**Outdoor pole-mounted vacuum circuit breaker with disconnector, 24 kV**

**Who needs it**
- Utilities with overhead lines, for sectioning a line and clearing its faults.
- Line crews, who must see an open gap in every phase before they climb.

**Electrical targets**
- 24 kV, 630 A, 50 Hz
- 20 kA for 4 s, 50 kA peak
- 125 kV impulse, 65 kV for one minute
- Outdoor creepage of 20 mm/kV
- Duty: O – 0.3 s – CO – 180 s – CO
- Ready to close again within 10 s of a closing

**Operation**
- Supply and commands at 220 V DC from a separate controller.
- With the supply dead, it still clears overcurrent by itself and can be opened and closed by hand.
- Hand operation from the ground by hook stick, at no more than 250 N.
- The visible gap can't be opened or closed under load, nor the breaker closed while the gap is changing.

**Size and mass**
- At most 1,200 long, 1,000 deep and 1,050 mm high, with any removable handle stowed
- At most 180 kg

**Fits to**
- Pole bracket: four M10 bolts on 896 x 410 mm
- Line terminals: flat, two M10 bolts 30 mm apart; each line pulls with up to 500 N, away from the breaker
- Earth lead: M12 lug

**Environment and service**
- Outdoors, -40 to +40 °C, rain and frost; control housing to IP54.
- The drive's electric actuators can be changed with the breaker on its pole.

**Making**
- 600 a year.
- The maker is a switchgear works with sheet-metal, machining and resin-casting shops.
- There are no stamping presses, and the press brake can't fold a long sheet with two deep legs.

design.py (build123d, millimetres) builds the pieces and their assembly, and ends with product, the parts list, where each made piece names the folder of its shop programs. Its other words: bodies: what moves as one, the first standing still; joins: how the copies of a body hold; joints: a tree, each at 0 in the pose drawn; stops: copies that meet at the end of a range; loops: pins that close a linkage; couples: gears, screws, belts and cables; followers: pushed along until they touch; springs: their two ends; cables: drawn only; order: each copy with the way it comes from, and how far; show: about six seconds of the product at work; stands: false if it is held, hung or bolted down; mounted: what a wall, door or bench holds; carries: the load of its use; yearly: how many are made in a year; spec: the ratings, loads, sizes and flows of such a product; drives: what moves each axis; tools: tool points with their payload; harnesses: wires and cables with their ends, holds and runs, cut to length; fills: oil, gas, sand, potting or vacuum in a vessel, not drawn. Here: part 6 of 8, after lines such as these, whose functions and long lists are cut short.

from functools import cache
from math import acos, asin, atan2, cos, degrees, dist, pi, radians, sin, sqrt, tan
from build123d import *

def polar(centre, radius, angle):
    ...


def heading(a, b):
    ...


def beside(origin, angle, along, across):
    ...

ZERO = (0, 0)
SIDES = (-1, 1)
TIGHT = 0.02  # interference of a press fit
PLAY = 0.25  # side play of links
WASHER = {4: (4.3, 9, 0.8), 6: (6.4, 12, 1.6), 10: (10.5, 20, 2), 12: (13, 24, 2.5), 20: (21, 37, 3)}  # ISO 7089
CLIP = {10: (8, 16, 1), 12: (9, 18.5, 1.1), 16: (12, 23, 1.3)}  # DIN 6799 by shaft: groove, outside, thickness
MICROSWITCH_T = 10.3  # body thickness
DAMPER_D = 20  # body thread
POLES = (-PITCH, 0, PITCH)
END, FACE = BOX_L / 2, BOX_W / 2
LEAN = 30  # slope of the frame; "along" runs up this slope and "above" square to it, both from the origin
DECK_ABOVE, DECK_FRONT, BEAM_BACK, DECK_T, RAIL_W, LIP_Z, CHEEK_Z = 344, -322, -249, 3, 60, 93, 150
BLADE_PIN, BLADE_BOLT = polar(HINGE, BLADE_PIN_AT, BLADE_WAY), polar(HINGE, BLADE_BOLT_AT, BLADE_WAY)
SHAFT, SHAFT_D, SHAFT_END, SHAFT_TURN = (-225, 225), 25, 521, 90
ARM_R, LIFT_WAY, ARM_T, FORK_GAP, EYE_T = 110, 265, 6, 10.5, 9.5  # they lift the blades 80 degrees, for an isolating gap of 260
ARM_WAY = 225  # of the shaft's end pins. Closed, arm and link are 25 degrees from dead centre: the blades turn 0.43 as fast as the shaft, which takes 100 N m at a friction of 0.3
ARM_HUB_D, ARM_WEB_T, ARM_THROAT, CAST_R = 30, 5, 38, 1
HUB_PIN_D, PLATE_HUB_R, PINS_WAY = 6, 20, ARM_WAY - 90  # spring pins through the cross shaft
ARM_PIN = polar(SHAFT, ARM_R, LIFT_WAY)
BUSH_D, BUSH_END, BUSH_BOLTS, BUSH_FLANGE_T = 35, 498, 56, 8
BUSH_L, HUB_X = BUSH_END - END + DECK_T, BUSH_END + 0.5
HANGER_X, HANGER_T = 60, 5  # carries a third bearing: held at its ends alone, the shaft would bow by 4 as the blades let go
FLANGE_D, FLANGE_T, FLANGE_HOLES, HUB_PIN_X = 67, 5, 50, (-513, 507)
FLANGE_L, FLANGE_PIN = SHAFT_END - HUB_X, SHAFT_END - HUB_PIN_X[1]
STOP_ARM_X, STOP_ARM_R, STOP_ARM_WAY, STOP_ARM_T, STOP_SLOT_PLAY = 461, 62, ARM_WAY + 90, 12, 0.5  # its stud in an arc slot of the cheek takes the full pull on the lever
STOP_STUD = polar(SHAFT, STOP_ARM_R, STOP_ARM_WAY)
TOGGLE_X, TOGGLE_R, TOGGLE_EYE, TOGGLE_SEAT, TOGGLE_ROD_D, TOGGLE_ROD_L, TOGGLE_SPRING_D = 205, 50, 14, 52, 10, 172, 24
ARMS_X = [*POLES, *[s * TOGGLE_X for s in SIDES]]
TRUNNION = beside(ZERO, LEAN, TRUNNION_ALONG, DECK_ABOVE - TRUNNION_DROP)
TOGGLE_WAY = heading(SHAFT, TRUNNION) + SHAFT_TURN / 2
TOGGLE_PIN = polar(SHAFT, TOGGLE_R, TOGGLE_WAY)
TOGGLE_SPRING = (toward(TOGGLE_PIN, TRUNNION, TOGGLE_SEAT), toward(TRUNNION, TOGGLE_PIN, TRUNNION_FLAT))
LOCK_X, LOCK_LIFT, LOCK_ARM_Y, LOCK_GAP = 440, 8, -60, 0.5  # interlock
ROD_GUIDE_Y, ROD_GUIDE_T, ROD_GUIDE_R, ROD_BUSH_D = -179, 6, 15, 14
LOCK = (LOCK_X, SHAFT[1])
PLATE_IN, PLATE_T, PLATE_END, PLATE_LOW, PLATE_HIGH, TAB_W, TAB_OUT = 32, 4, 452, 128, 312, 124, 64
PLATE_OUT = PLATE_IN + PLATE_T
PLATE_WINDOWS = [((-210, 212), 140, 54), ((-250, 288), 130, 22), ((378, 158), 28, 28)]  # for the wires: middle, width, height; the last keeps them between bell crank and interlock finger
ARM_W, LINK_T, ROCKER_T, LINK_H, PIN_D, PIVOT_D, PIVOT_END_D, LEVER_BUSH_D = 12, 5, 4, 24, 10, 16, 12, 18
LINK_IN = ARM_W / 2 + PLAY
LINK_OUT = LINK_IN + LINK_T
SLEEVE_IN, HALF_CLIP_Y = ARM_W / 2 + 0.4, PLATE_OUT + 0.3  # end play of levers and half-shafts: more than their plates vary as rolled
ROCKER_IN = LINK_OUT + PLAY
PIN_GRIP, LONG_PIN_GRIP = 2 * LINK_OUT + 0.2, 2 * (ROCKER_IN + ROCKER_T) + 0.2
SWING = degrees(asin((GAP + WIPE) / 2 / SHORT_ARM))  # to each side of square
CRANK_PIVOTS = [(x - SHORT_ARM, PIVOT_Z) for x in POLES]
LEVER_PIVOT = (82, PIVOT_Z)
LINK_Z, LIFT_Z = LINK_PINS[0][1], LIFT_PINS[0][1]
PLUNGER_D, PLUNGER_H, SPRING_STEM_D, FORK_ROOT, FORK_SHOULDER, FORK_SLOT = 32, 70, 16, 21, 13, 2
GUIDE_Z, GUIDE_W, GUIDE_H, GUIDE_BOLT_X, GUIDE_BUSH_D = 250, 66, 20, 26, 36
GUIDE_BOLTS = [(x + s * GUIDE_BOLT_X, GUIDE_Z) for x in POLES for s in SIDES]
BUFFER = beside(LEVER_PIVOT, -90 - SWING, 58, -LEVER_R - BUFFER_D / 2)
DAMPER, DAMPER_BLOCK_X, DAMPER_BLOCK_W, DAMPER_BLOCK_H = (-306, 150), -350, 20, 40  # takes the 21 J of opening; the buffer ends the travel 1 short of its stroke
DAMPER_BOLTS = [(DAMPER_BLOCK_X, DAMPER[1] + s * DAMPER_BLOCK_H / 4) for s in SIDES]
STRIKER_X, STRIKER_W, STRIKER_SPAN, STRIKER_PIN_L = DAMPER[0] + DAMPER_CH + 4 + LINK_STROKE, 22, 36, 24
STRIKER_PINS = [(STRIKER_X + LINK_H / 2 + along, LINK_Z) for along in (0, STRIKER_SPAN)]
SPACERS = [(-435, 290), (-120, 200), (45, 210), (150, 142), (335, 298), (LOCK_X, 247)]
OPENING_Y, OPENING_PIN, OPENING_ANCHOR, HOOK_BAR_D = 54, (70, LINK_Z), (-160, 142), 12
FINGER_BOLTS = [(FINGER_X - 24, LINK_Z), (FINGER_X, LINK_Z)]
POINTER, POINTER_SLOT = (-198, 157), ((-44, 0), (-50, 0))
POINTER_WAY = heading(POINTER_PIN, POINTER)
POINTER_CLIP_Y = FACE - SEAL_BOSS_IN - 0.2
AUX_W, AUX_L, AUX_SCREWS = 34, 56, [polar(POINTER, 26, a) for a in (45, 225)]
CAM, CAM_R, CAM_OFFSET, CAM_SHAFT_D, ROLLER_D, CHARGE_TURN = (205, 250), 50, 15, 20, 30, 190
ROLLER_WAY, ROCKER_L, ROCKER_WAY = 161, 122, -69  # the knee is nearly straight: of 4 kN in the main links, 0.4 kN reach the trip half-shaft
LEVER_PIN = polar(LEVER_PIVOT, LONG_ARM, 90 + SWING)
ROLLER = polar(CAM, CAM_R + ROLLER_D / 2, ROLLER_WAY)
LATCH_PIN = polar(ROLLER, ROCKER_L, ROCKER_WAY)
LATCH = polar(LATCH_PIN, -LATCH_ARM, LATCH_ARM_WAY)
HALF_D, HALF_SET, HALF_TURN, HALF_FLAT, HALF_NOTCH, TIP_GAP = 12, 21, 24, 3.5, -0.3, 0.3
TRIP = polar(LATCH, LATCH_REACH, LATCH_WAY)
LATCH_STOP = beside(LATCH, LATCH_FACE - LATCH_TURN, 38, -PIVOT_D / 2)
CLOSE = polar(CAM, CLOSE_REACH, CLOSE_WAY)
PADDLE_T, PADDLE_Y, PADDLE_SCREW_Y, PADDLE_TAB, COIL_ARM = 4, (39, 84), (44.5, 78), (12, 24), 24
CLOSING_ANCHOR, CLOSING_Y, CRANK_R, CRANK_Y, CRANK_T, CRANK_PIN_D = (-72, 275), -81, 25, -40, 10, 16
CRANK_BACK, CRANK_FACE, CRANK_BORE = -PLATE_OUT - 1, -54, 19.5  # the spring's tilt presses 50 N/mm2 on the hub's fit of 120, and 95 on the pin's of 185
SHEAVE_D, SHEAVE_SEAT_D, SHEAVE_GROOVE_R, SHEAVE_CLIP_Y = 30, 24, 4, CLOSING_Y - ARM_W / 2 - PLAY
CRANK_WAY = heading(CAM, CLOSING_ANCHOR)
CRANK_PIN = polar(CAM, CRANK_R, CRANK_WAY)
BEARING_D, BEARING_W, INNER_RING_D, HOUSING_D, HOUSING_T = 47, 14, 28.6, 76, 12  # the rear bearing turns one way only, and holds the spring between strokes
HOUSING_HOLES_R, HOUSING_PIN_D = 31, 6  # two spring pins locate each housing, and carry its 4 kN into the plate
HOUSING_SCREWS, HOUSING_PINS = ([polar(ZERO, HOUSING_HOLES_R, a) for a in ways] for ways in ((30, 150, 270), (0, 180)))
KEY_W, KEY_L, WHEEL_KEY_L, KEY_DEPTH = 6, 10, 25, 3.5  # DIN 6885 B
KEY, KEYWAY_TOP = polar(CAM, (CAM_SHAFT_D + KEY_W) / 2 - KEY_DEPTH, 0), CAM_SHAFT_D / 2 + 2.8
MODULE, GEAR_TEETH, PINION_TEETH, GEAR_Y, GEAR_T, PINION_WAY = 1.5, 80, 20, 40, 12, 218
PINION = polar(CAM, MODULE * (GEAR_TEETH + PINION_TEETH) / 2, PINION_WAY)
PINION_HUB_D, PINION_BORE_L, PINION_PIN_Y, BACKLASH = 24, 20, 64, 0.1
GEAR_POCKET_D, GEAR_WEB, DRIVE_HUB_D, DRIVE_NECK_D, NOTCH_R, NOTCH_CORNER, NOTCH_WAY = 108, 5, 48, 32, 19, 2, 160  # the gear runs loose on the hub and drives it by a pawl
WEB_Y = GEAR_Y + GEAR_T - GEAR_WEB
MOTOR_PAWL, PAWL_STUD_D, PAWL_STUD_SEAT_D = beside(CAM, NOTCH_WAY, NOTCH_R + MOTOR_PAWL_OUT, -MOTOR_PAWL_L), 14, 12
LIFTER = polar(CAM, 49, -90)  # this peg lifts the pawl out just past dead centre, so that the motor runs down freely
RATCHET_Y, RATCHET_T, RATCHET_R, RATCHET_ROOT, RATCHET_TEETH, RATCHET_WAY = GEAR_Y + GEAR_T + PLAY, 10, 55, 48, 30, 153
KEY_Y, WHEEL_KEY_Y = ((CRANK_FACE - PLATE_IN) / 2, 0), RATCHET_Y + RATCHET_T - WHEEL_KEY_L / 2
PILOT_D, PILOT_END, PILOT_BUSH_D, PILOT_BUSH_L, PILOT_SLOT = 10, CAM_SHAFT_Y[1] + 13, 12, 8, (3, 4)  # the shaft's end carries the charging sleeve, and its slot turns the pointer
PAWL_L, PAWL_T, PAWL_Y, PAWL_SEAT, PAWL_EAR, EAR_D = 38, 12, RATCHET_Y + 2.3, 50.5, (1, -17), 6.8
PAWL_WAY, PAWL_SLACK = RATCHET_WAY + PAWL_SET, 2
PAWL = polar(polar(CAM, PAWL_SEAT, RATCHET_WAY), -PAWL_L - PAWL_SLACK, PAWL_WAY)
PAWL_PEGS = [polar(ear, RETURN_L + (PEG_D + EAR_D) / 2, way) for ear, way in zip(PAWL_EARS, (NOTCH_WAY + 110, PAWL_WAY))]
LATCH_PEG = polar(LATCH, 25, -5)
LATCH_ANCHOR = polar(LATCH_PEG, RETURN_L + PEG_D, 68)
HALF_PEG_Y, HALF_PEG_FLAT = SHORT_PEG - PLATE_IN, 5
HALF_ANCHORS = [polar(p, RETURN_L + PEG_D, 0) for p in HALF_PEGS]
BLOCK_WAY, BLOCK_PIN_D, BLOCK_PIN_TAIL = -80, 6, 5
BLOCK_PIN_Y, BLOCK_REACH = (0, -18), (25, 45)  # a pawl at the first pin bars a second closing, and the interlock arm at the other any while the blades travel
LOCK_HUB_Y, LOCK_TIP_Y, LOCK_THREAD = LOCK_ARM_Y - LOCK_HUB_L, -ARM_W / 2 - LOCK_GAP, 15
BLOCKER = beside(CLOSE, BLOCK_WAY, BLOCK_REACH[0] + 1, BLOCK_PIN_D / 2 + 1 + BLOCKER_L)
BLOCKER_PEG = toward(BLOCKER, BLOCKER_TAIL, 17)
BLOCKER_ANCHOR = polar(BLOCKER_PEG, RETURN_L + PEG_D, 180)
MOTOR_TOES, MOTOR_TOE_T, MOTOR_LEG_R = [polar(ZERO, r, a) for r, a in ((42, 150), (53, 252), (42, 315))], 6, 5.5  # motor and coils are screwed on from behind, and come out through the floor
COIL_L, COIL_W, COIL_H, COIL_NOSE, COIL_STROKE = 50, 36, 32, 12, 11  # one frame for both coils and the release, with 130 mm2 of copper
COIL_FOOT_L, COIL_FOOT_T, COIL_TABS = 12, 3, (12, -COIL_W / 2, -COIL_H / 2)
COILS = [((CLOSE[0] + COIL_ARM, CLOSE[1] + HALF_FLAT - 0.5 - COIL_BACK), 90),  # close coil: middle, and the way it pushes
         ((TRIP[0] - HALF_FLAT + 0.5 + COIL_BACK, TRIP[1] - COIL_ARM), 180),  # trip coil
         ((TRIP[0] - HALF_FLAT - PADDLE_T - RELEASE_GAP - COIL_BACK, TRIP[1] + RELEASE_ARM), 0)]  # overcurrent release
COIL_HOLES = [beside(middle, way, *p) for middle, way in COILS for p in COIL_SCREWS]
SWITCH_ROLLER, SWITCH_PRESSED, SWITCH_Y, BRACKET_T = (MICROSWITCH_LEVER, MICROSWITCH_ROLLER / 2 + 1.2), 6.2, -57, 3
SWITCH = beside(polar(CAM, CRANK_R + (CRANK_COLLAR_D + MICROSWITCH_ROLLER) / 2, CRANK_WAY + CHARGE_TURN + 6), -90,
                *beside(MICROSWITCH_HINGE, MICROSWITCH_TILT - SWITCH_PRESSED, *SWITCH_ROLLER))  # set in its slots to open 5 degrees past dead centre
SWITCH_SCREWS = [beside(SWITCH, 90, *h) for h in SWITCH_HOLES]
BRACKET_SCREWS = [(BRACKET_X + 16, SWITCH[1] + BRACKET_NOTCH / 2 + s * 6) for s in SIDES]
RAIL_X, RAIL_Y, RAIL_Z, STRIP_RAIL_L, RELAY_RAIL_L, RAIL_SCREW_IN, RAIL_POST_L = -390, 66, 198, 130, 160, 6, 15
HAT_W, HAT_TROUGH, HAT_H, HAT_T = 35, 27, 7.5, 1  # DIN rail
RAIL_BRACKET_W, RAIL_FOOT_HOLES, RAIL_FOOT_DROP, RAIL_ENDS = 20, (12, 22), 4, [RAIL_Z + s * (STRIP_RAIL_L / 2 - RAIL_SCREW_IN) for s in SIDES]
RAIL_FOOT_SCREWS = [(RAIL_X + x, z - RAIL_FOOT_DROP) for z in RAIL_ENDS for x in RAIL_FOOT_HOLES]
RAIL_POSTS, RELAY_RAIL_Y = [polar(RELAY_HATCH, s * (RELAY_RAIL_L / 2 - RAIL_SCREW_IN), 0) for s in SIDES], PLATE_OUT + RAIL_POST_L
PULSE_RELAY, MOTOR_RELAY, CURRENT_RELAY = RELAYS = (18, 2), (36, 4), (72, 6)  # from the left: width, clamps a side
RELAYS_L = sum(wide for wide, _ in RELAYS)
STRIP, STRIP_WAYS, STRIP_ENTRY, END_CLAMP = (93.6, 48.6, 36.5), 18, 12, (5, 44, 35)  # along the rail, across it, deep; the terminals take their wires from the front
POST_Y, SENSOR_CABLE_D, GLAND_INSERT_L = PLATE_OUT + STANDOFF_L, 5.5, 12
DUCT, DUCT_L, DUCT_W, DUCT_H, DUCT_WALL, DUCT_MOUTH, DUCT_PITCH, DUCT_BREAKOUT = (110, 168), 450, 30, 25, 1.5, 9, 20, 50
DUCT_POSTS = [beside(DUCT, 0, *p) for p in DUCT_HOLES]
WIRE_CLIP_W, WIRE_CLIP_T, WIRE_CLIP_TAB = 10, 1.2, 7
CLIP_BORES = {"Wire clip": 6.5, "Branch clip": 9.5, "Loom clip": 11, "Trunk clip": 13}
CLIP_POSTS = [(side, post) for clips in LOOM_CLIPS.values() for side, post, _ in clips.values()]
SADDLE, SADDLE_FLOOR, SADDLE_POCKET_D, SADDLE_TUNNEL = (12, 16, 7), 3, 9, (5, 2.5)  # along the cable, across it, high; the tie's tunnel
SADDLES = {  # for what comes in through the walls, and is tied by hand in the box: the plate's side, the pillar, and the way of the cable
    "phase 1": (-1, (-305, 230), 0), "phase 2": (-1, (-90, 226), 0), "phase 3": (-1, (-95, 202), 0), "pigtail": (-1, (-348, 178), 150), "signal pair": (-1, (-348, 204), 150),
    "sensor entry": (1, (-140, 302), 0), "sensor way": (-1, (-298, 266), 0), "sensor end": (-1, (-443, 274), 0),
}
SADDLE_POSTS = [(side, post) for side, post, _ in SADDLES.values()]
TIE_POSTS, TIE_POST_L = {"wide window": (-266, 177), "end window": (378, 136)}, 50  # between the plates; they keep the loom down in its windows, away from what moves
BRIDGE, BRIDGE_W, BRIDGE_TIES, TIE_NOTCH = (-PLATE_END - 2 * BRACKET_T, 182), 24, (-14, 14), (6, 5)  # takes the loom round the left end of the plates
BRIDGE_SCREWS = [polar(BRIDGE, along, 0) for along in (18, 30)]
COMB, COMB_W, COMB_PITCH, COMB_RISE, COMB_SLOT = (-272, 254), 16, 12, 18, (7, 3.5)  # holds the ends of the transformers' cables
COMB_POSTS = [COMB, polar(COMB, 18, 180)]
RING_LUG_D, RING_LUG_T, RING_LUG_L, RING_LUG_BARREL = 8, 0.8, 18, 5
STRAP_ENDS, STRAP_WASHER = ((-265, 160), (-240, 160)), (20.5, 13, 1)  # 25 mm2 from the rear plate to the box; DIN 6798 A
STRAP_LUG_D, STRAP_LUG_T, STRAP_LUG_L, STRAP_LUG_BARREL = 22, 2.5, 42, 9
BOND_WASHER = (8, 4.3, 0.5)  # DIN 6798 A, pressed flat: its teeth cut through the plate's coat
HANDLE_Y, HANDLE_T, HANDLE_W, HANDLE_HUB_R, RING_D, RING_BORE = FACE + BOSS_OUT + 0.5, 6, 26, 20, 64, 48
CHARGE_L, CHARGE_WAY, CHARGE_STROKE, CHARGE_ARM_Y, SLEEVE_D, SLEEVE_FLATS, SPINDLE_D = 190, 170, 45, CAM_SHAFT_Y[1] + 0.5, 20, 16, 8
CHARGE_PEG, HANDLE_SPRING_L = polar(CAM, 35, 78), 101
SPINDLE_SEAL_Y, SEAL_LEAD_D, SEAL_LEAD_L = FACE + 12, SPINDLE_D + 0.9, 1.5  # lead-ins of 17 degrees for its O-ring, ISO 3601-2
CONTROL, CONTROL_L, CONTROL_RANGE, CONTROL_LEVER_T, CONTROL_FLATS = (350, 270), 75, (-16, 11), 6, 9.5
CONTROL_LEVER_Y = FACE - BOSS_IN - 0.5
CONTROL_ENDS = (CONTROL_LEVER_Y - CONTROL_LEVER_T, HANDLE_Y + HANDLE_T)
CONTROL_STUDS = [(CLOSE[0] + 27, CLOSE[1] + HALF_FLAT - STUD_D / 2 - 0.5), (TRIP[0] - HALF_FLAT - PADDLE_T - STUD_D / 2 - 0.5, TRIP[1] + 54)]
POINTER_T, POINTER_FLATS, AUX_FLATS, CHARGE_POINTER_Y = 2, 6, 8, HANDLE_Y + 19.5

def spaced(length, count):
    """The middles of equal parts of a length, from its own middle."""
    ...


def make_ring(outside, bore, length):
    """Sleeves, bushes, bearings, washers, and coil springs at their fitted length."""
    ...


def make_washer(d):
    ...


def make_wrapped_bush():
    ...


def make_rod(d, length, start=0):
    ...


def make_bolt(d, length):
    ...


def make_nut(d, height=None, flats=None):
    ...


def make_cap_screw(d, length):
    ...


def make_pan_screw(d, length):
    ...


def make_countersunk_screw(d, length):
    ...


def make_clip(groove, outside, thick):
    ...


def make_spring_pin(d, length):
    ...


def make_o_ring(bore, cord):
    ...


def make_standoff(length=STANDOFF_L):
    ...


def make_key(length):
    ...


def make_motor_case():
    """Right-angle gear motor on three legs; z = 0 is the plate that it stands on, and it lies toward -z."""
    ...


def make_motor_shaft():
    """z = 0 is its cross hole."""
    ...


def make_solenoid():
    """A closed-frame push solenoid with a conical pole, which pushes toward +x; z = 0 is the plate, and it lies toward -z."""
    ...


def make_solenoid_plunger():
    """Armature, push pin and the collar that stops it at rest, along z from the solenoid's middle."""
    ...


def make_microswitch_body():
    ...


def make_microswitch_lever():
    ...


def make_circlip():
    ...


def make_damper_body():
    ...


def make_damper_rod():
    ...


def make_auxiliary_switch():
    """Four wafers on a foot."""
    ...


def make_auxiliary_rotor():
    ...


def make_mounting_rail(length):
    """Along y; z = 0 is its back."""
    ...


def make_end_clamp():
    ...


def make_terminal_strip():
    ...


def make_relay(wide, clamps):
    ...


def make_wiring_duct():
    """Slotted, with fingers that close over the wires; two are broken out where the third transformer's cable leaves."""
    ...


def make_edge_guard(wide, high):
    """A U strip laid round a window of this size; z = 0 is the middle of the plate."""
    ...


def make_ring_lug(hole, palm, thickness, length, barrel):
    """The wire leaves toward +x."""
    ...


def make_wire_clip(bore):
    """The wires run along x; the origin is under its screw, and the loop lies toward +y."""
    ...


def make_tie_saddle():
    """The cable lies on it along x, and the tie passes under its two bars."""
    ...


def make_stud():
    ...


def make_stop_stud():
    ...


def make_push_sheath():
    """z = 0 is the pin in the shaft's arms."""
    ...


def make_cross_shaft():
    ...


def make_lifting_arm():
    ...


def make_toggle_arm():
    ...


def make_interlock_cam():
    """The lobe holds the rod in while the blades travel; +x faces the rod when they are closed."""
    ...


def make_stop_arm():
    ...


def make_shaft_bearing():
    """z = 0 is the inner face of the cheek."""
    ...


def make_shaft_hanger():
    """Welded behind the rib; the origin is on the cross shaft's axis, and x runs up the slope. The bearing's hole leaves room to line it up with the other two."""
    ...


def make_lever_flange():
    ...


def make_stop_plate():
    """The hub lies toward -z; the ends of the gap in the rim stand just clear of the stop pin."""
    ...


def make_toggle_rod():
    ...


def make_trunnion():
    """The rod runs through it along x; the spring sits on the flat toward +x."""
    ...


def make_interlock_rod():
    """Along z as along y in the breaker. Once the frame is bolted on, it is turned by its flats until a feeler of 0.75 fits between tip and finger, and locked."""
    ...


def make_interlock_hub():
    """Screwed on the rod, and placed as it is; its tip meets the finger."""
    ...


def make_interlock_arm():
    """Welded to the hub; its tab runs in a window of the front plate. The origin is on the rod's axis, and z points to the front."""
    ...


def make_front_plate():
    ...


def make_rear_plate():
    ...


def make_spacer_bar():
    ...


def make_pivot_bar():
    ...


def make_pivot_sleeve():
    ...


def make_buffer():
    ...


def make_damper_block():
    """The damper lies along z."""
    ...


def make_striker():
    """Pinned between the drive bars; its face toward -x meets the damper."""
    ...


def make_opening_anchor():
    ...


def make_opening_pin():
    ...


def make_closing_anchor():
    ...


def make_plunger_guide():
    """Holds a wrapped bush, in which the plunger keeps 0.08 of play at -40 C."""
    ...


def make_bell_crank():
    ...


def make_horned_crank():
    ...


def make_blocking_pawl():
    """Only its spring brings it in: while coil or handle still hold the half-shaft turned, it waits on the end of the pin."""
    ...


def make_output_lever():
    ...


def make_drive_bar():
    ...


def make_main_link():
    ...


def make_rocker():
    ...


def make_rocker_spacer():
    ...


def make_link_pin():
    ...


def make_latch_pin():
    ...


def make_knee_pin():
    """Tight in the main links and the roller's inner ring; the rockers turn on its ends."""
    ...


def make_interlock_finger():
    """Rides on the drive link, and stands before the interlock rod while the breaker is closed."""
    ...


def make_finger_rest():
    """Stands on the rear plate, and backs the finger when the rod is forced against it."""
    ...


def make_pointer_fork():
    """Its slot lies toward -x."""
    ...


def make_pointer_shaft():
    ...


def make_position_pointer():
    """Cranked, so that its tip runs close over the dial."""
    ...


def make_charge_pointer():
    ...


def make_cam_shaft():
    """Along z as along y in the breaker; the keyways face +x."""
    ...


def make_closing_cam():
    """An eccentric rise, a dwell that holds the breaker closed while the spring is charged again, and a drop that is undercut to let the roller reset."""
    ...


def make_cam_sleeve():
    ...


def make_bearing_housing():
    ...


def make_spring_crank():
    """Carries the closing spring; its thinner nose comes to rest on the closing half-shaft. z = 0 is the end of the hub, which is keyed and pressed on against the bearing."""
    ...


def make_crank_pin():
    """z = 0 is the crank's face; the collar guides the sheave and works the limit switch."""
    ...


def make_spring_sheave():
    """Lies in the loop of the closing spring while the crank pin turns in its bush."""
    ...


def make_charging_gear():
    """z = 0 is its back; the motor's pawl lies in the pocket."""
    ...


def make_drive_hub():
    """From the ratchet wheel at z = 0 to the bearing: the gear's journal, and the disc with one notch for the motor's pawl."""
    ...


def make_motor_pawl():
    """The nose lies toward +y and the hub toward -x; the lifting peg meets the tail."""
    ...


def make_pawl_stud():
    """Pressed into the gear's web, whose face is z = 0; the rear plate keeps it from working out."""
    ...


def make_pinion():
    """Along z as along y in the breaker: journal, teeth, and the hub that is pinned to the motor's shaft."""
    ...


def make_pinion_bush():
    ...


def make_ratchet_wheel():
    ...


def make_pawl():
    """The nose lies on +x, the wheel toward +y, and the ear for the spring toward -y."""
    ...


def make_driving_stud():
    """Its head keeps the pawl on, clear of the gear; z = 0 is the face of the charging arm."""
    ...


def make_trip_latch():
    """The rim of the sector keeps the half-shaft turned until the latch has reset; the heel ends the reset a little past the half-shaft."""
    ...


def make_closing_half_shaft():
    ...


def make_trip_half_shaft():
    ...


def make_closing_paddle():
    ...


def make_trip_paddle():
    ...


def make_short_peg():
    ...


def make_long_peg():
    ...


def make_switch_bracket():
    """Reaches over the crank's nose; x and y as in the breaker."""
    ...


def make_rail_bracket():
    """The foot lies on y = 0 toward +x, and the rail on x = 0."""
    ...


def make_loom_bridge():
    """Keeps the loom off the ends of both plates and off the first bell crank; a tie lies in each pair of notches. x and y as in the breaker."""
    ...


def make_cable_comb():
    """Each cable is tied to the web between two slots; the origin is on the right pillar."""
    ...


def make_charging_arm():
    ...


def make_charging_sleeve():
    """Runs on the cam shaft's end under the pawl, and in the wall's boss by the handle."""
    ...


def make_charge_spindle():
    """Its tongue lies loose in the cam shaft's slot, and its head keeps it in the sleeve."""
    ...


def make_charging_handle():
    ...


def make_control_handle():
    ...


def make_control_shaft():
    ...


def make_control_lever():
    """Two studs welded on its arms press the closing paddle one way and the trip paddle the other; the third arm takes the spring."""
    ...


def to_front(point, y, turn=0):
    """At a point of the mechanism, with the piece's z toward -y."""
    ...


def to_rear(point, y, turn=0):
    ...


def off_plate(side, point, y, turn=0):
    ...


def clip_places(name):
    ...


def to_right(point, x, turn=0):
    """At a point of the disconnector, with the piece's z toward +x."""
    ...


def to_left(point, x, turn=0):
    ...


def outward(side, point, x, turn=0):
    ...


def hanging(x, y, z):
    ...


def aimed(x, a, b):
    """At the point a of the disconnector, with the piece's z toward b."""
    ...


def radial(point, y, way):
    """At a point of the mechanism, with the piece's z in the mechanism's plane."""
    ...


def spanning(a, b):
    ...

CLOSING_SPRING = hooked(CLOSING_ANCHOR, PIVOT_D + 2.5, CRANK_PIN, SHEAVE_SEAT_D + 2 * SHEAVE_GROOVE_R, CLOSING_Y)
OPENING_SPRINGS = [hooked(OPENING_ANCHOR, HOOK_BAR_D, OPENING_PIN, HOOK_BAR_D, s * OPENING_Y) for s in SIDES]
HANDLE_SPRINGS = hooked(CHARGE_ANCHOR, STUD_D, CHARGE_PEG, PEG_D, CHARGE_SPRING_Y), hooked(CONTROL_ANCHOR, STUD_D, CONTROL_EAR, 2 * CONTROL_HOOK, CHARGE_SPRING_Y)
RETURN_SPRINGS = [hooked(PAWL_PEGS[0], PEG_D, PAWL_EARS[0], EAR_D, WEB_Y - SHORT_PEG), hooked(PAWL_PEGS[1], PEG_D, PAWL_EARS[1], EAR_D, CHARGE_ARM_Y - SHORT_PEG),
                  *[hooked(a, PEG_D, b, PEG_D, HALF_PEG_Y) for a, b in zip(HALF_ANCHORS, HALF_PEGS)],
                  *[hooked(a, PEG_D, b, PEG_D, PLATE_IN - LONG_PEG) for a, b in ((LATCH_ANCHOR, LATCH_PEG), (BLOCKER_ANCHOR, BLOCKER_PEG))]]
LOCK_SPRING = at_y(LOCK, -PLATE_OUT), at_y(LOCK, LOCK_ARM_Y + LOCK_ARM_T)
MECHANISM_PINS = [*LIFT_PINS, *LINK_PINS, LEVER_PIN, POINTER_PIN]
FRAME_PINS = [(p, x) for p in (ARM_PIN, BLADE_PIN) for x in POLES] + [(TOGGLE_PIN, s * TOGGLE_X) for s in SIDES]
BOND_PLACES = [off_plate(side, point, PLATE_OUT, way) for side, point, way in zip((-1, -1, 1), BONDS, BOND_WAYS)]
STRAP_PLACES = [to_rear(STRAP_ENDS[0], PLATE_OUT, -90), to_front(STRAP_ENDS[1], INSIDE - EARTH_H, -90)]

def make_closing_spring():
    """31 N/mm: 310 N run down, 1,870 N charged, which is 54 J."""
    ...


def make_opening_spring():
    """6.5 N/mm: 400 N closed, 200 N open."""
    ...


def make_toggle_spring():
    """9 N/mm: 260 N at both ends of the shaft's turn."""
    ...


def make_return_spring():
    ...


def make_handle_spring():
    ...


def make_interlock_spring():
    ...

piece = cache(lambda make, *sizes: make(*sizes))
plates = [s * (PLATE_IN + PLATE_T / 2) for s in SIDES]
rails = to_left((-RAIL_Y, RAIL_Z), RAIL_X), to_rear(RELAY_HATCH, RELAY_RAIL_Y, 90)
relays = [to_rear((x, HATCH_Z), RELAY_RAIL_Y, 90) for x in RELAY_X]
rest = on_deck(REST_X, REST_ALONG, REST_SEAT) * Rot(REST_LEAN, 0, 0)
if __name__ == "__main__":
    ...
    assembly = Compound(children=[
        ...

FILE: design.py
        *[aimed(x, ARM_PIN, BLADE_PIN) * piece(make_push_sheath) for x in POLES],  # Push sheath
        to_right(SHAFT, 0, ARM_WAY) * piece(make_cross_shaft),  # Cross shaft-1
        *[to_right(SHAFT, x, LIFT_WAY) * piece(make_lifting_arm) for x in POLES],  # Lifting arm
        *[to_right(SHAFT, s * TOGGLE_X, TOGGLE_WAY) * piece(make_toggle_arm) for s in SIDES],  # Toggle arm
        *[aimed(x, polar(SHAFT, ARM_HUB_D / 2, PINS_WAY), SHAFT) * piece(make_spring_pin, HUB_PIN_D, ARM_HUB_D) for x in ARMS_X],  # Arm pin
        to_right(SHAFT, LOCK_X) * piece(make_interlock_cam),  # Interlock cam-1
        aimed(LOCK_X, polar(SHAFT, PLATE_HUB_R, PINS_WAY), SHAFT) * piece(make_spring_pin, HUB_PIN_D, 2 * PLATE_HUB_R),  # Cam pin-1
        to_right(SHAFT, STOP_ARM_X, STOP_ARM_WAY) * piece(make_stop_arm),  # Stop arm-1
        to_right(STOP_STUD, STOP_ARM_X - STOP_ARM_T / 2) * piece(make_stop_stud),  # Stop stud-5
        aimed(STOP_ARM_X, polar(SHAFT, PLATE_HUB_R, ARM_WAY), SHAFT) * piece(make_spring_pin, HUB_PIN_D, 2 * PLATE_HUB_R),  # Stop arm pin-1
        to_right(SHAFT, HANGER_X, LEAN) * piece(make_shaft_hanger),  # Shaft hanger-1
        *[outward(s, SHAFT, END - DECK_T, LEAN) * piece(make_shaft_bearing) for s in SIDES],  # Shaft bearing
        to_right(SHAFT, HANGER_X, LEAN) * piece(make_shaft_bearing),  # Shaft bearing-3
        *[outward(s, polar(SHAFT, b * BUSH_BOLTS / 2, LEAN), END) * piece(make_bolt, 6, 12) for s in SIDES for b in SIDES],  # Bearing bolt
        *[to_right(polar(SHAFT, s * BUSH_BOLTS / 2, LEAN), HANGER_X + HANGER_T) * piece(make_bolt, 6, 12) for s in SIDES],  # Bearing bolt
        to_right(SHAFT, -HUB_X, ARM_WAY) * piece(make_stop_plate),  # Stop plate-1
        to_right(SHAFT, HUB_X, ARM_WAY) * piece(make_lever_flange),  # Lever flange-1
        *[aimed(x, polar(SHAFT, BUSH_D / 2, ARM_WAY), SHAFT) * piece(make_spring_pin, HUB_PIN_D, BUSH_D) for x in HUB_PIN_X],  # Hub pin
        rest * hanging(0, 0, FLANGE_L) * piece(make_lever_flange),  # Lever flange-2
        rest * to_right((0, FLANGE_PIN), -BUSH_D / 2) * piece(make_spring_pin, HUB_PIN_D, BUSH_D),  # Hub pin-3
        *[aimed(s * TOGGLE_X, TOGGLE_PIN, TRUNNION) * piece(make_toggle_rod) for s in SIDES],  # Toggle rod
        *[aimed(s * TOGGLE_X, *TOGGLE_SPRING) * piece(make_toggle_spring) for s in SIDES],  # Toggle spring
        *[aimed(s * TOGGLE_X, TRUNNION, TOGGLE_PIN) * Rot(0, -90, 0) * piece(make_trunnion) for s in SIDES],  # Trunnion
        to_rear(LOCK, 0) * piece(make_interlock_rod),  # Interlock rod-1
        to_front(LOCK, LOCK_ARM_Y) * piece(make_interlock_arm),  # Interlock arm-1
        to_rear(LOCK, 0) * piece(make_interlock_hub),  # Interlock hub-1
        to_front(LOCK, LOCK_HUB_Y) * piece(make_nut, 8),  # Interlock nut-1
        spanning(*LOCK_SPRING) * piece(make_interlock_spring),  # Interlock spring-1

        piece(make_front_plate),  # Front plate-1
        piece(make_rear_plate),  # Rear plate-1
        *[to_rear(p, 0) * piece(make_spacer_bar) for p in SPACERS],  # Spacer bar
        *[to_front(p, -PLATE_OUT) * piece(make_bolt, 8, 16) for p in SPACERS + DAMPER_BOLTS],  # Front plate bolt
        *[to_rear(p, PLATE_OUT) * piece(make_bolt, 8, 16) for p in (*SPACERS, *DAMPER_BOLTS, CLOSING_ANCHOR, LOCK)],  # Rear plate bolt
        to_front(LOCK, PLATE_IN) * piece(make_finger_rest),  # Finger rest-1
        to_right((0, DAMPER[1]), DAMPER_BLOCK_X, 90) * piece(make_damper_block),  # Damper block-1
        to_right((0, DAMPER[1]), DAMPER[0]) * piece(make_damper_body),  # Damper-1
        to_right((0, DAMPER[1]), DAMPER[0]) * piece(make_damper_rod),  # Damper rod-1
        to_right((0, DAMPER[1]), DAMPER_BLOCK_X + DAMPER_BLOCK_W / 2) * piece(make_nut, DAMPER_D, 10),  # Damper nut-1
        *[to_rear(p, 0) * piece(make_pivot_bar) for p in (*CRANK_PIVOTS, LEVER_PIVOT, LATCH, LATCH_STOP, BUFFER, BLOCKER)],  # Pivot bar
        *[way(p, s * SLEEVE_IN) * piece(make_pivot_sleeve) for s, way in zip(SIDES, (to_front, to_rear)) for p in (*CRANK_PIVOTS, LEVER_PIVOT, LATCH, BLOCKER)],  # Pivot sleeve
        *[to_rear(p, -ARM_W / 2) * piece(make_wrapped_bush) for p in (*CRANK_PIVOTS, LEVER_PIVOT, LATCH, BLOCKER)],  # Lever bush
        to_rear(BUFFER, 0.2 - PLATE_IN) * piece(make_buffer),  # Buffer-1
        *[Pos(x, 0, GUIDE_Z) * piece(make_plunger_guide) for x in POLES],  # Plunger guide
        *[Pos(x, 0, GUIDE_Z - GUIDE_H / 2) * piece(make_ring, GUIDE_BUSH_D + 3 * TIGHT, PLUNGER_D, GUIDE_H) for x in POLES],  # Guide bush
        *[to_front(p, -PLATE_OUT) * piece(make_bolt, 6, 80) for p in GUIDE_BOLTS],  # Guide bolt
        *[to_rear(p, PLATE_OUT) * piece(make_nut, 6) for p in GUIDE_BOLTS],  # Guide nut
        *[to_front(p, 0, SWING) * piece(make_bell_crank) for p in CRANK_PIVOTS[:2]],  # Bell crank
        to_front(CRANK_PIVOTS[2], 0, SWING) * piece(make_horned_crank),  # Horned crank-1
        to_front(LEVER_PIVOT, 0, SWING) * piece(make_output_lever),  # Output lever-1
        *[to_front((0, LINK_Z), s * (LINK_IN + LINK_T / 2)) * piece(make_drive_bar) for s in SIDES],  # Drive bar
        to_front(FINGER_BOLTS[1], PLAY) * piece(make_interlock_finger),  # Interlock finger-1
        *[to_rear(p, LINK_OUT) * piece(make_bolt, 8, 16) for p in FINGER_BOLTS],  # Finger bolt
        *[to_front(LEVER_PIN, s * (LINK_IN + LINK_T / 2), heading(LEVER_PIN, ROLLER)) * piece(make_main_link) for s in SIDES],  # Main link
        *[to_front(ROLLER, s * (ROCKER_IN + ROCKER_T / 2), ROCKER_WAY) * piece(make_rocker) for s in SIDES],  # Rocker
        *[way(LATCH_PIN, s * LINK_IN) * piece(make_rocker_spacer) for s, way in zip(SIDES, (to_front, to_rear))],  # Rocker spacer
        to_rear(ROLLER, -ARM_W / 2) * piece(make_ring, ROLLER_D, PIN_D, ARM_W),  # Knee roller-1
        *[to_front(p, 0) * piece(make_link_pin) for p in MECHANISM_PINS],  # Link pin
        *[to_right(p, x) * piece(make_link_pin) for p, x in FRAME_PINS],  # Link pin
        *[to_front(p, -PIN_GRIP / 2, 90) * piece(make_clip, *CLIP[PIN_D]) for p in MECHANISM_PINS],  # Pin clip
        *[to_right(p, x + PIN_GRIP / 2, 90) * piece(make_clip, *CLIP[PIN_D]) for p, x in FRAME_PINS],  # Stainless clip
        to_front(STRIKER_PINS[0], 0) * piece(make_striker),  # Striker-1
        *[to_front(p, STRIKER_PIN_L / 2) * piece(make_spring_pin, PIN_D, STRIKER_PIN_L) for p in STRIKER_PINS],  # Striker pin
        to_front(ROLLER, 0) * piece(make_knee_pin),  # Knee pin-1
        *[way(ROLLER, s * LONG_PIN_GRIP / 2) * piece(make_clip, *CLIP[PIN_D]) for s, way in zip(SIDES, (to_front, to_rear))],  # Rocker clip
        to_front(LATCH_PIN, 0) * piece(make_latch_pin),  # Latch pin-1
        to_front(LATCH_PIN, -LONG_PIN_GRIP / 2) * piece(make_clip, *CLIP[PIN_D]),  # Rocker clip-3
        to_rear(OPENING_ANCHOR, 0) * piece(make_opening_anchor),  # Opening anchor-1
        to_rear(OPENING_PIN, 0) * piece(make_opening_pin),  # Opening pin-1
        *[spanning(*ends) * piece(make_opening_spring) for ends in OPENING_SPRINGS],  # Opening spring

        to_rear(CAM, 0) * piece(make_cam_shaft),  # Cam shaft-1
        *[to_rear(KEY, y) * piece(make_key, KEY_L) for y in KEY_Y],  # Key
        to_rear(KEY, WHEEL_KEY_Y) * piece(make_key, WHEEL_KEY_L),  # Wheel key-1
        to_front(CAM, 0) * piece(make_closing_cam),  # Closing cam-1
        *[way(CAM, s * ARM_W / 2) * piece(make_cam_sleeve) for s, way in zip(SIDES, (to_front, to_rear))],  # Cam sleeve
        to_rear(CAM, -PLATE_IN) * piece(make_ring, INNER_RING_D, CAM_SHAFT_D, BEARING_W),  # Bearing inner ring-1
        to_rear(CAM, -PLATE_IN) * piece(make_ring, BEARING_D, INNER_RING_D + 0.1, BEARING_W),  # Bearing outer ring-1
        to_front(CAM, PLATE_IN) * piece(make_ring, INNER_RING_D, CAM_SHAFT_D, BEARING_W),  # Backstop inner ring-1
        to_front(CAM, PLATE_IN) * piece(make_ring, BEARING_D, INNER_RING_D + 0.1, BEARING_W),  # Backstop outer ring-1
        *[way(CAM, s * PLATE_IN, 90 - 90 * s) * piece(make_bearing_housing) for s, way in zip(SIDES, (to_rear, to_front))],  # Bearing housing
        *[way(beside(CAM, 0, *p), s * PLATE_OUT) * piece(make_spring_pin, HOUSING_PIN_D, PLATE_T + HOUSING_T) for s, way in zip(SIDES, (to_rear, to_front)) for p in HOUSING_PINS],  # Housing pin
        *[way(beside(CAM, 0, *p), s * (PLATE_IN - HOUSING_T / 2)) * piece(make_cap_screw, 5, 10) for s, way in zip(SIDES, (to_rear, to_front)) for p in HOUSING_SCREWS],  # Housing screw
        to_front(CAM, -PLATE_IN) * piece(make_spring_crank),  # Spring crank-1
        to_front(CRANK_PIN, CRANK_FACE) * piece(make_crank_pin),  # Crank pin-1
        to_front(CRANK_PIN, CLOSING_Y) * piece(make_spring_sheave),  # Spring sheave-1
        to_front(CRANK_PIN, CLOSING_Y + ARM_W / 2) * piece(make_wrapped_bush),  # Sheave bush-1
        to_front(CRANK_PIN, SHEAVE_CLIP_Y, CRANK_WAY) * piece(make_clip, *CLIP[CRANK_PIN_D]),  # Sheave clip-1
        to_front(CAM, GEAR_Y + GEAR_T) * piece(make_charging_gear),  # Charging gear-1
        to_front(CAM, RATCHET_Y) * piece(make_drive_hub),  # Drive hub-1
        to_front(MOTOR_PAWL, WEB_Y - PLAY, NOTCH_WAY) * piece(make_motor_pawl),  # Motor pawl-1
        to_front(MOTOR_PAWL, WEB_Y) * piece(make_pawl_stud),  # Pawl stud-1
        to_front(CAM, RATCHET_Y + RATCHET_T) * piece(make_ratchet_wheel),  # Ratchet wheel-1
        to_rear(CAM, RATCHET_Y + RATCHET_T) * piece(make_circlip),  # Circlip-1
        to_rear(CLOSING_ANCHOR, 0) * piece(make_closing_anchor),  # Closing anchor-1
        spanning(*CLOSING_SPRING) * piece(make_closing_spring),  # Closing spring-1
        to_front(LATCH, 0) * piece(make_trip_latch),  # Trip latch-1
        to_front(CLOSE, 0) * piece(make_closing_half_shaft),  # Closing half shaft-1
        to_front(TRIP, 0) * piece(make_trip_half_shaft),  # Trip half shaft-1
        *[way(p, s * HALF_CLIP_Y, turn) * piece(make_clip, *CLIP[HALF_D]) for p, turn in ((CLOSE, -90), (TRIP, 90)) for s, way in zip(SIDES, (to_front, to_rear))],  # Shaft clip
        to_front(POINTER, POINTER_CLIP_Y, 90) * piece(make_clip, *CLIP[HALF_D]),  # Shaft clip-5
        radial(CLOSE, BLOCK_PIN_Y[0], BLOCK_WAY) * piece(make_rod, BLOCK_PIN_D, BLOCK_REACH[0] + BLOCK_PIN_TAIL, -BLOCK_PIN_TAIL),  # Short blocking pin-1
        radial(CLOSE, BLOCK_PIN_Y[1], BLOCK_WAY) * piece(make_rod, BLOCK_PIN_D, BLOCK_REACH[1] + BLOCK_PIN_TAIL, -BLOCK_PIN_TAIL),  # Blocking pin-1
        to_front(BLOCKER, 0) * piece(make_blocking_pawl),  # Blocking pawl-1
        *[way(TRIP, s * PLATE_OUT) * piece(make_ring, ROD_BUSH_D + 2 * TIGHT, HALF_D, ROD_GUIDE_T) for s, way in zip(SIDES, (to_rear, to_front))],  # Trip bush
        radial(CLOSE, 0, 90) * Pos(0, 0, HALF_FLAT) * piece(make_closing_paddle),  # Closing paddle-1
        radial(TRIP, 0, 180) * Pos(0, 0, HALF_FLAT) * piece(make_trip_paddle),  # Trip paddle-1
        *[radial(p, y, way) * Pos(0, 0, HALF_FLAT + PADDLE_T) * piece(make_cap_screw, 4, 12) for p, way in ((CLOSE, 90), (TRIP, 180)) for y in PADDLE_SCREW_Y],  # Paddle screw
        *[radial(p, HALF_PEG_Y, way) * Pos(0, 0, HALF_PEG_FLAT) * piece(make_short_peg) for p, way in ((CLOSE, 90), (TRIP, -90))],  # Short peg
        *[to_rear(p, -PLATE_IN) * piece(make_short_peg) for p in HALF_ANCHORS],  # Short peg
        to_rear(LATCH_PEG, ARM_W / 2) * piece(make_short_peg),  # Short peg-5
        to_front(PAWL_PEGS[1], CHARGE_ARM_Y) * piece(make_short_peg),  # Short peg-6
        to_front(PAWL_PEGS[0], WEB_Y) * piece(make_short_peg),  # Short peg-7
        to_rear(LIFTER, PLATE_OUT) * piece(make_short_peg),  # Short peg-8
        to_rear(BLOCKER_PEG, ARM_W / 2) * piece(make_short_peg),  # Short peg-9
        to_front(LATCH_ANCHOR, PLATE_IN) * piece(make_long_peg),  # Long peg-1
        to_rear(CHARGE_PEG, CHARGE_ARM_Y + HANDLE_T) * piece(make_long_peg),  # Long peg-2
        to_front(BLOCKER_ANCHOR, PLATE_IN) * piece(make_long_peg),  # Long peg-3
        *[spanning(*ends) * piece(make_return_spring) for ends in RETURN_SPRINGS],  # Return spring
        to_front(PAWL, PAWL_Y + PAWL_T, PAWL_WAY) * piece(make_pawl),  # Pawl-1
        to_front(PAWL, CHARGE_ARM_Y) * piece(make_driving_stud),  # Driving stud-1
        to_rear(PAWL, CHARGE_ARM_Y + HANDLE_T) * piece(make_nut, 6),  # Driving stud nut-1
        to_rear(PINION, PLATE_OUT) * piece(make_pinion_bush),  # Pinion bush-1
        to_rear(PINION, 0, PINION_WAY + 180) * piece(make_pinion),  # Pinion-1

        radial(PINION, PINION_PIN_Y, PINION_WAY) * Pos(0, 0, -PINION_HUB_D / 2) * piece(make_spring_pin, 4, PINION_HUB_D),  # Pinion pin-1
        to_front(PINION, PLATE_OUT) * piece(make_motor_case),  # Motor case-1
        to_rear(PINION, PINION_PIN_Y, PINION_WAY) * piece(make_motor_shaft),  # Motor shaft-1
        *[to_rear(beside(PINION, 0, *p), PLATE_OUT + MOTOR_TOE_T) * piece(make_bolt, 6, 12) for p in MOTOR_TOES],  # Motor screw
        *[to_front(p, PLATE_OUT, way) * piece(make_solenoid) for p, way in COILS[:2]],  # Coil
        *[radial(p, PLATE_OUT + COIL_H / 2, way) * piece(make_solenoid_plunger) for p, way in COILS[:2]],  # Coil armature
        *[to_front(p, PLATE_OUT, way) * piece(make_solenoid) for p, way in COILS[2:]],  # Overcurrent release
        *[radial(p, PLATE_OUT + COIL_H / 2, way) * piece(make_solenoid_plunger) for p, way in COILS[2:]],  # Release armature
        *[to_rear(p, PLATE_OUT + COIL_FOOT_T) * piece(make_cap_screw, 4, 8) for p in COIL_HOLES],  # Coil screw
        Pos(0, 0, SWITCH[1]) * piece(make_switch_bracket),  # Switch bracket-1
        *[to_front(p, -PLATE_OUT - BRACKET_T) * piece(make_pan_screw, 4, 8) for p in BRACKET_SCREWS],  # Bracket screw
        to_front(SWITCH, SWITCH_Y, 90) * piece(make_microswitch_body),  # Limit switch-1
        to_front(SWITCH, SWITCH_Y, 90) * piece(make_microswitch_lever),  # Limit switch lever-1
        *[to_front(p, SWITCH_Y - MICROSWITCH_T) * piece(make_pan_screw, 3, 14) for p in SWITCH_SCREWS],  # Switch screw
        to_front(POINTER, -PLATE_OUT) * piece(make_auxiliary_switch),  # Auxiliary switch-1
        to_front(POINTER, -PLATE_OUT, POINTER_WAY) * piece(make_auxiliary_rotor),  # Auxiliary switch rotor-1
        *[to_front(p, -PLATE_OUT - 3) * piece(make_pan_screw, 4, 8) for p in AUX_SCREWS],  # Bracket screw
        *[hanging(RAIL_X, -PLATE_OUT, z) * piece(make_rail_bracket) for z in RAIL_ENDS],  # Rail bracket
        *[to_front(p, -PLATE_OUT - BRACKET_T) * piece(make_pan_screw, 4, 6) for p in RAIL_FOOT_SCREWS],  # Rail bracket screw
        *[to_rear(p, PLATE_OUT) * piece(make_standoff, RAIL_POST_L) for p in RAIL_POSTS],  # Rail post
        rails[0] * piece(make_mounting_rail, STRIP_RAIL_L),  # Terminal rail-1
        rails[1] * piece(make_mounting_rail, RELAY_RAIL_L),  # Mounting rail-1
        *[to_left((-RAIL_Y, z), RAIL_X - HAT_T) * piece(make_pan_screw, 4, 6) for z in RAIL_ENDS],  # Rail screw
        *[to_rear(p, RELAY_RAIL_Y + HAT_T) * piece(make_pan_screw, 4, 6) for p in RAIL_POSTS],  # Rail screw
        *[rail * Pos(0, s * (row + END_CLAMP[0]) / 2) * piece(make_end_clamp) for rail, row in zip(rails, (STRIP[0], RELAYS_L)) for s in SIDES],  # End clamp
        rails[0] * piece(make_terminal_strip),  # Terminal strip-1
        relays[0] * piece(make_relay, *PULSE_RELAY),  # Closing relay-1
        relays[1] * piece(make_relay, *MOTOR_RELAY),  # Motor relay-1
        relays[2] * piece(make_relay, *CURRENT_RELAY),  # Overcurrent relay-1
        *[to_front(p, -PLATE_OUT) * piece(make_standoff) for p in DUCT_POSTS],  # Duct post
        to_front(DUCT, -POST_Y) * piece(make_wiring_duct),  # Wiring duct-1
        *[to_front(p, -POST_Y - DUCT_WALL) * piece(make_pan_screw, 4, 8) for p in DUCT_POSTS],  # Duct screw
        *[off_plate(*post, PLATE_OUT) * piece(make_standoff) for post in CLIP_POSTS],  # Clip post
        *[place * piece(make_wire_clip, CLIP_BORES["Wire clip"]) for place in clip_places("Wire clip")],  # Wire clip
        *[place * piece(make_wire_clip, CLIP_BORES["Branch clip"]) for place in clip_places("Branch clip")],  # Branch clip
        *[place * piece(make_wire_clip, CLIP_BORES["Loom clip"]) for place in clip_places("Loom clip")],  # Loom clip
        *[place * piece(make_wire_clip, CLIP_BORES["Trunk clip"]) for place in clip_places("Trunk clip")],  # Trunk clip
        *[off_plate(*post, POST_Y + 2 * WIRE_CLIP_T) * piece(make_pan_screw, 4, 10) for post in CLIP_POSTS],  # Clip screw
        *[off_plate(*post, PLATE_OUT) * piece(make_standoff) for post in SADDLE_POSTS],  # Saddle post
        *[off_plate(side, post, POST_Y, way) * piece(make_tie_saddle) for side, post, way in SADDLES.values()],  # Tie saddle
        *[off_plate(*post, POST_Y + SADDLE_FLOOR) * piece(make_countersunk_screw, 4, 10) for post in SADDLE_POSTS],  # Saddle screw
        *[to_rear(p, -PLATE_IN) * piece(make_standoff, TIE_POST_L) for p in TIE_POSTS.values()],  # Tie post
        *[to_rear(p, PLATE_OUT) * piece(make_standoff) for p in COMB_POSTS],  # Comb post
        to_front(COMB, POST_Y + BRACKET_T) * piece(make_cable_comb),  # Cable comb-1
        *[to_rear(p, POST_Y + BRACKET_T) * piece(make_pan_screw, 4, 10) for p in COMB_POSTS],  # Comb screw
        Pos(0, 0, BRIDGE[1]) * piece(make_loom_bridge),  # Loom bridge-1
        *[to_rear(p, PLATE_OUT + BRACKET_T) * piece(make_pan_screw, 4, 8) for p in BRIDGE_SCREWS],  # Bridge screw
        *[to_front(PLATE_WINDOWS[0][0], y) * piece(make_edge_guard, *PLATE_WINDOWS[0][1:]) for y in plates],  # Wide grommet
        *[to_front(PLATE_WINDOWS[1][0], y) * piece(make_edge_guard, *PLATE_WINDOWS[1][1:]) for y in plates],  # Narrow grommet
        *[to_front(PLATE_WINDOWS[2][0], y) * piece(make_edge_guard, *PLATE_WINDOWS[2][1:]) for y in plates],  # End grommet
        *[place * piece(make_ring, *BOND_WASHER) for place in BOND_PLACES],  # Earth lock washer
        *[place * Pos(0, 0, BOND_WASHER[2]) * piece(make_ring_lug, BOND_WASHER[1], RING_LUG_D, RING_LUG_T, RING_LUG_L, RING_LUG_BARREL) for place in BOND_PLACES],  # Bonding lug
        *[place * Pos(0, 0, BOND_WASHER[2] + RING_LUG_T) * piece(make_bolt, 4, 8) for place in BOND_PLACES],  # Bonding screw
        *[place * piece(make_ring, *STRAP_WASHER) for place in STRAP_PLACES],  # Strap washer
        *[place * Pos(0, 0, STRAP_WASHER[2]) * piece(make_ring_lug, STRAP_WASHER[1], STRAP_LUG_D, STRAP_LUG_T, STRAP_LUG_L, STRAP_LUG_BARREL) for place in STRAP_PLACES],  # Strap lug
        *[place * Pos(0, 0, STRAP_WASHER[2] + STRAP_LUG_T) * piece(make_bolt, 12, 20) for place in STRAP_PLACES],  # Strap bolt
        to_front(STRAP_ENDS[0], PLATE_IN) * piece(make_nut, 12),  # Strap nut-1

        to_front(CAM, CHARGE_ARM_Y + HANDLE_T) * piece(make_charging_arm),  # Charging arm-1
        to_rear(CAM, 0, CHARGE_WAY) * piece(make_charging_sleeve),  # Charging sleeve-1
        to_rear(CAM, CHARGE_ARM_Y) * piece(make_ring, PILOT_BUSH_D + 2 * TIGHT, PILOT_D, PILOT_BUSH_L),  # Pilot bush-1
        to_front(CAM, HANDLE_Y + HANDLE_T, CHARGE_WAY) * piece(make_charging_handle),  # Charging handle-1
        to_rear(CAM, HANDLE_Y + HANDLE_T) * piece(make_nut, 16, 8),  # Handle nut-1
        *[spanning(*ends) * piece(make_handle_spring) for ends in HANDLE_SPRINGS],  # Handle spring
        to_rear(CAM, FACE) * piece(make_o_ring, SLEEVE_D - 2.5, 1.5),  # Sleeve seal-1
        to_rear(CAM, 0, 90) * piece(make_charge_spindle),  # Charge spindle-1
        to_rear(CAM, SPINDLE_SEAL_Y) * piece(make_o_ring, SPINDLE_D - 2.5, 1.5),  # Spindle seal-1
        to_rear(CAM, CHARGE_POINTER_Y, 90) * piece(make_charge_pointer),  # Charge pointer-1
        to_rear(POINTER, 0, POINTER_WAY) * piece(make_pointer_shaft),  # Pointer shaft-1
        to_front(POINTER, 0, POINTER_WAY) * piece(make_pointer_fork),  # Pointer fork-1
        to_rear(POINTER, HANDLE_Y, POINTER_WAY) * piece(make_position_pointer),  # Position pointer-1
        *[to_rear(p, y + POINTER_T) * piece(make_pan_screw, 4, 8) for p, y in ((CAM, CHARGE_POINTER_Y), (POINTER, HANDLE_Y))],  # Pointer screw
        to_rear(CONTROL, 0) * piece(make_control_shaft),  # Control shaft-1
        to_front(CONTROL, CONTROL_LEVER_Y) * piece(make_control_lever),  # Control lever-1
        *[to_front(p, CONTROL_LEVER_Y - CONTROL_LEVER_T) * piece(make_stud) for p in CONTROL_STUDS],  # Stud
        to_front(CONTROL, HANDLE_Y + HANDLE_T) * piece(make_control_handle),  # Control handle-1
        *[way(CONTROL, y) * piece(make_washer, 6) for way, y in zip((to_front, to_rear), CONTROL_ENDS)],  # Control washer
        *[way(CONTROL, y) * Pos(0, 0, WASHER[6][2]) * piece(make_bolt, 6, 12) for way, y in zip((to_front, to_rear), CONTROL_ENDS)],  # Control bolt
        *[to_rear(p, y) * piece(make_o_ring, HALF_D - 2.5, 1.5) for p, y in ((CONTROL, FACE), (POINTER, FACE), (LOCK, -FACE))],  # Shaft seal
    ])


# Product
def made(material, finish, *names, **more):
    return {name: {"folder": name.lower().replace(" ", "_"), "material": material, "finish": finish, **more} for name in names}


def bought(what, *names, **more):
    return {name: {"bought": what, **more} for name in names}


def thread(d, pitch, start, end, male=False, at=ZERO):
    return {"male": male, "d": d, "pitch": pitch, "from": [*at, start], "to": [*at, end]}


def one(*names, k=1):
    return [f"{name}-{k}" for name in names]


def run(name, first, last):
    return [f"{name}-{k}" for k in range(first, last + 1)]


def share(name, k, each):
    """The copies that belong to pole or side k."""
    return run(name, each * (k - 1) + 1, each * k)


def pinned(*numbers):
    """Link pins with their clips, which are stainless outside the box."""
    inside = len(MECHANISM_PINS)
    return [name for k in numbers for name in (f"Link pin-{k}", f"Pin clip-{k}" if k <= inside else f"Stainless clip-{k - inside}")]


def joined(how, host, *copies):
    return [[copy, host, how] for copy in copies]


def hinge(name, on, at, axis, limits=None, **more):
    return {"name": name, "type": "hinge", "on": on, "moves": name, "at": at, "axis": axis, **({"range": limits} if limits else {}), **more}


def slide(name, on, at, axis, limits, **more):
    return {**hinge(name, on, at, axis, limits, **more), "type": "slide"}


def spring(copy, first, second, ends):
    return {"copy": copy, "from": [first, ends[0]], "to": [second, ends[1]]}


def middle_of(points):
    points = [Vector(p) for p in points]
    return list(sum(points, Vector()) / len(points))


def wire_ends(on, by, out, pins, **more):
    """Wires that leave one unit side by side; pins gives the place of each."""
    return {"on": on, "by": by, "at": middle_of(pins.values()), "out": list(out), "pins": {str(pin): list(at) for pin, at in pins.items()}, **more}


def at_strip(side, *terminals):
    """Terminals count from the top; side 1 is the row by the plate, for the breaker's own wires, and -1 the row for the socket's."""
    along, _, deep = STRIP
    pins = {n: (RAIL_X - deep, side * STRIP_ENTRY - RAIL_Y, RAIL_Z - spaced(along, STRIP_WAYS)[n - 1]) for n in terminals}
    return wire_ends("Terminal strip-1", "ferrule", LEFT, pins, row=BELOW, after=RAILS_IN)
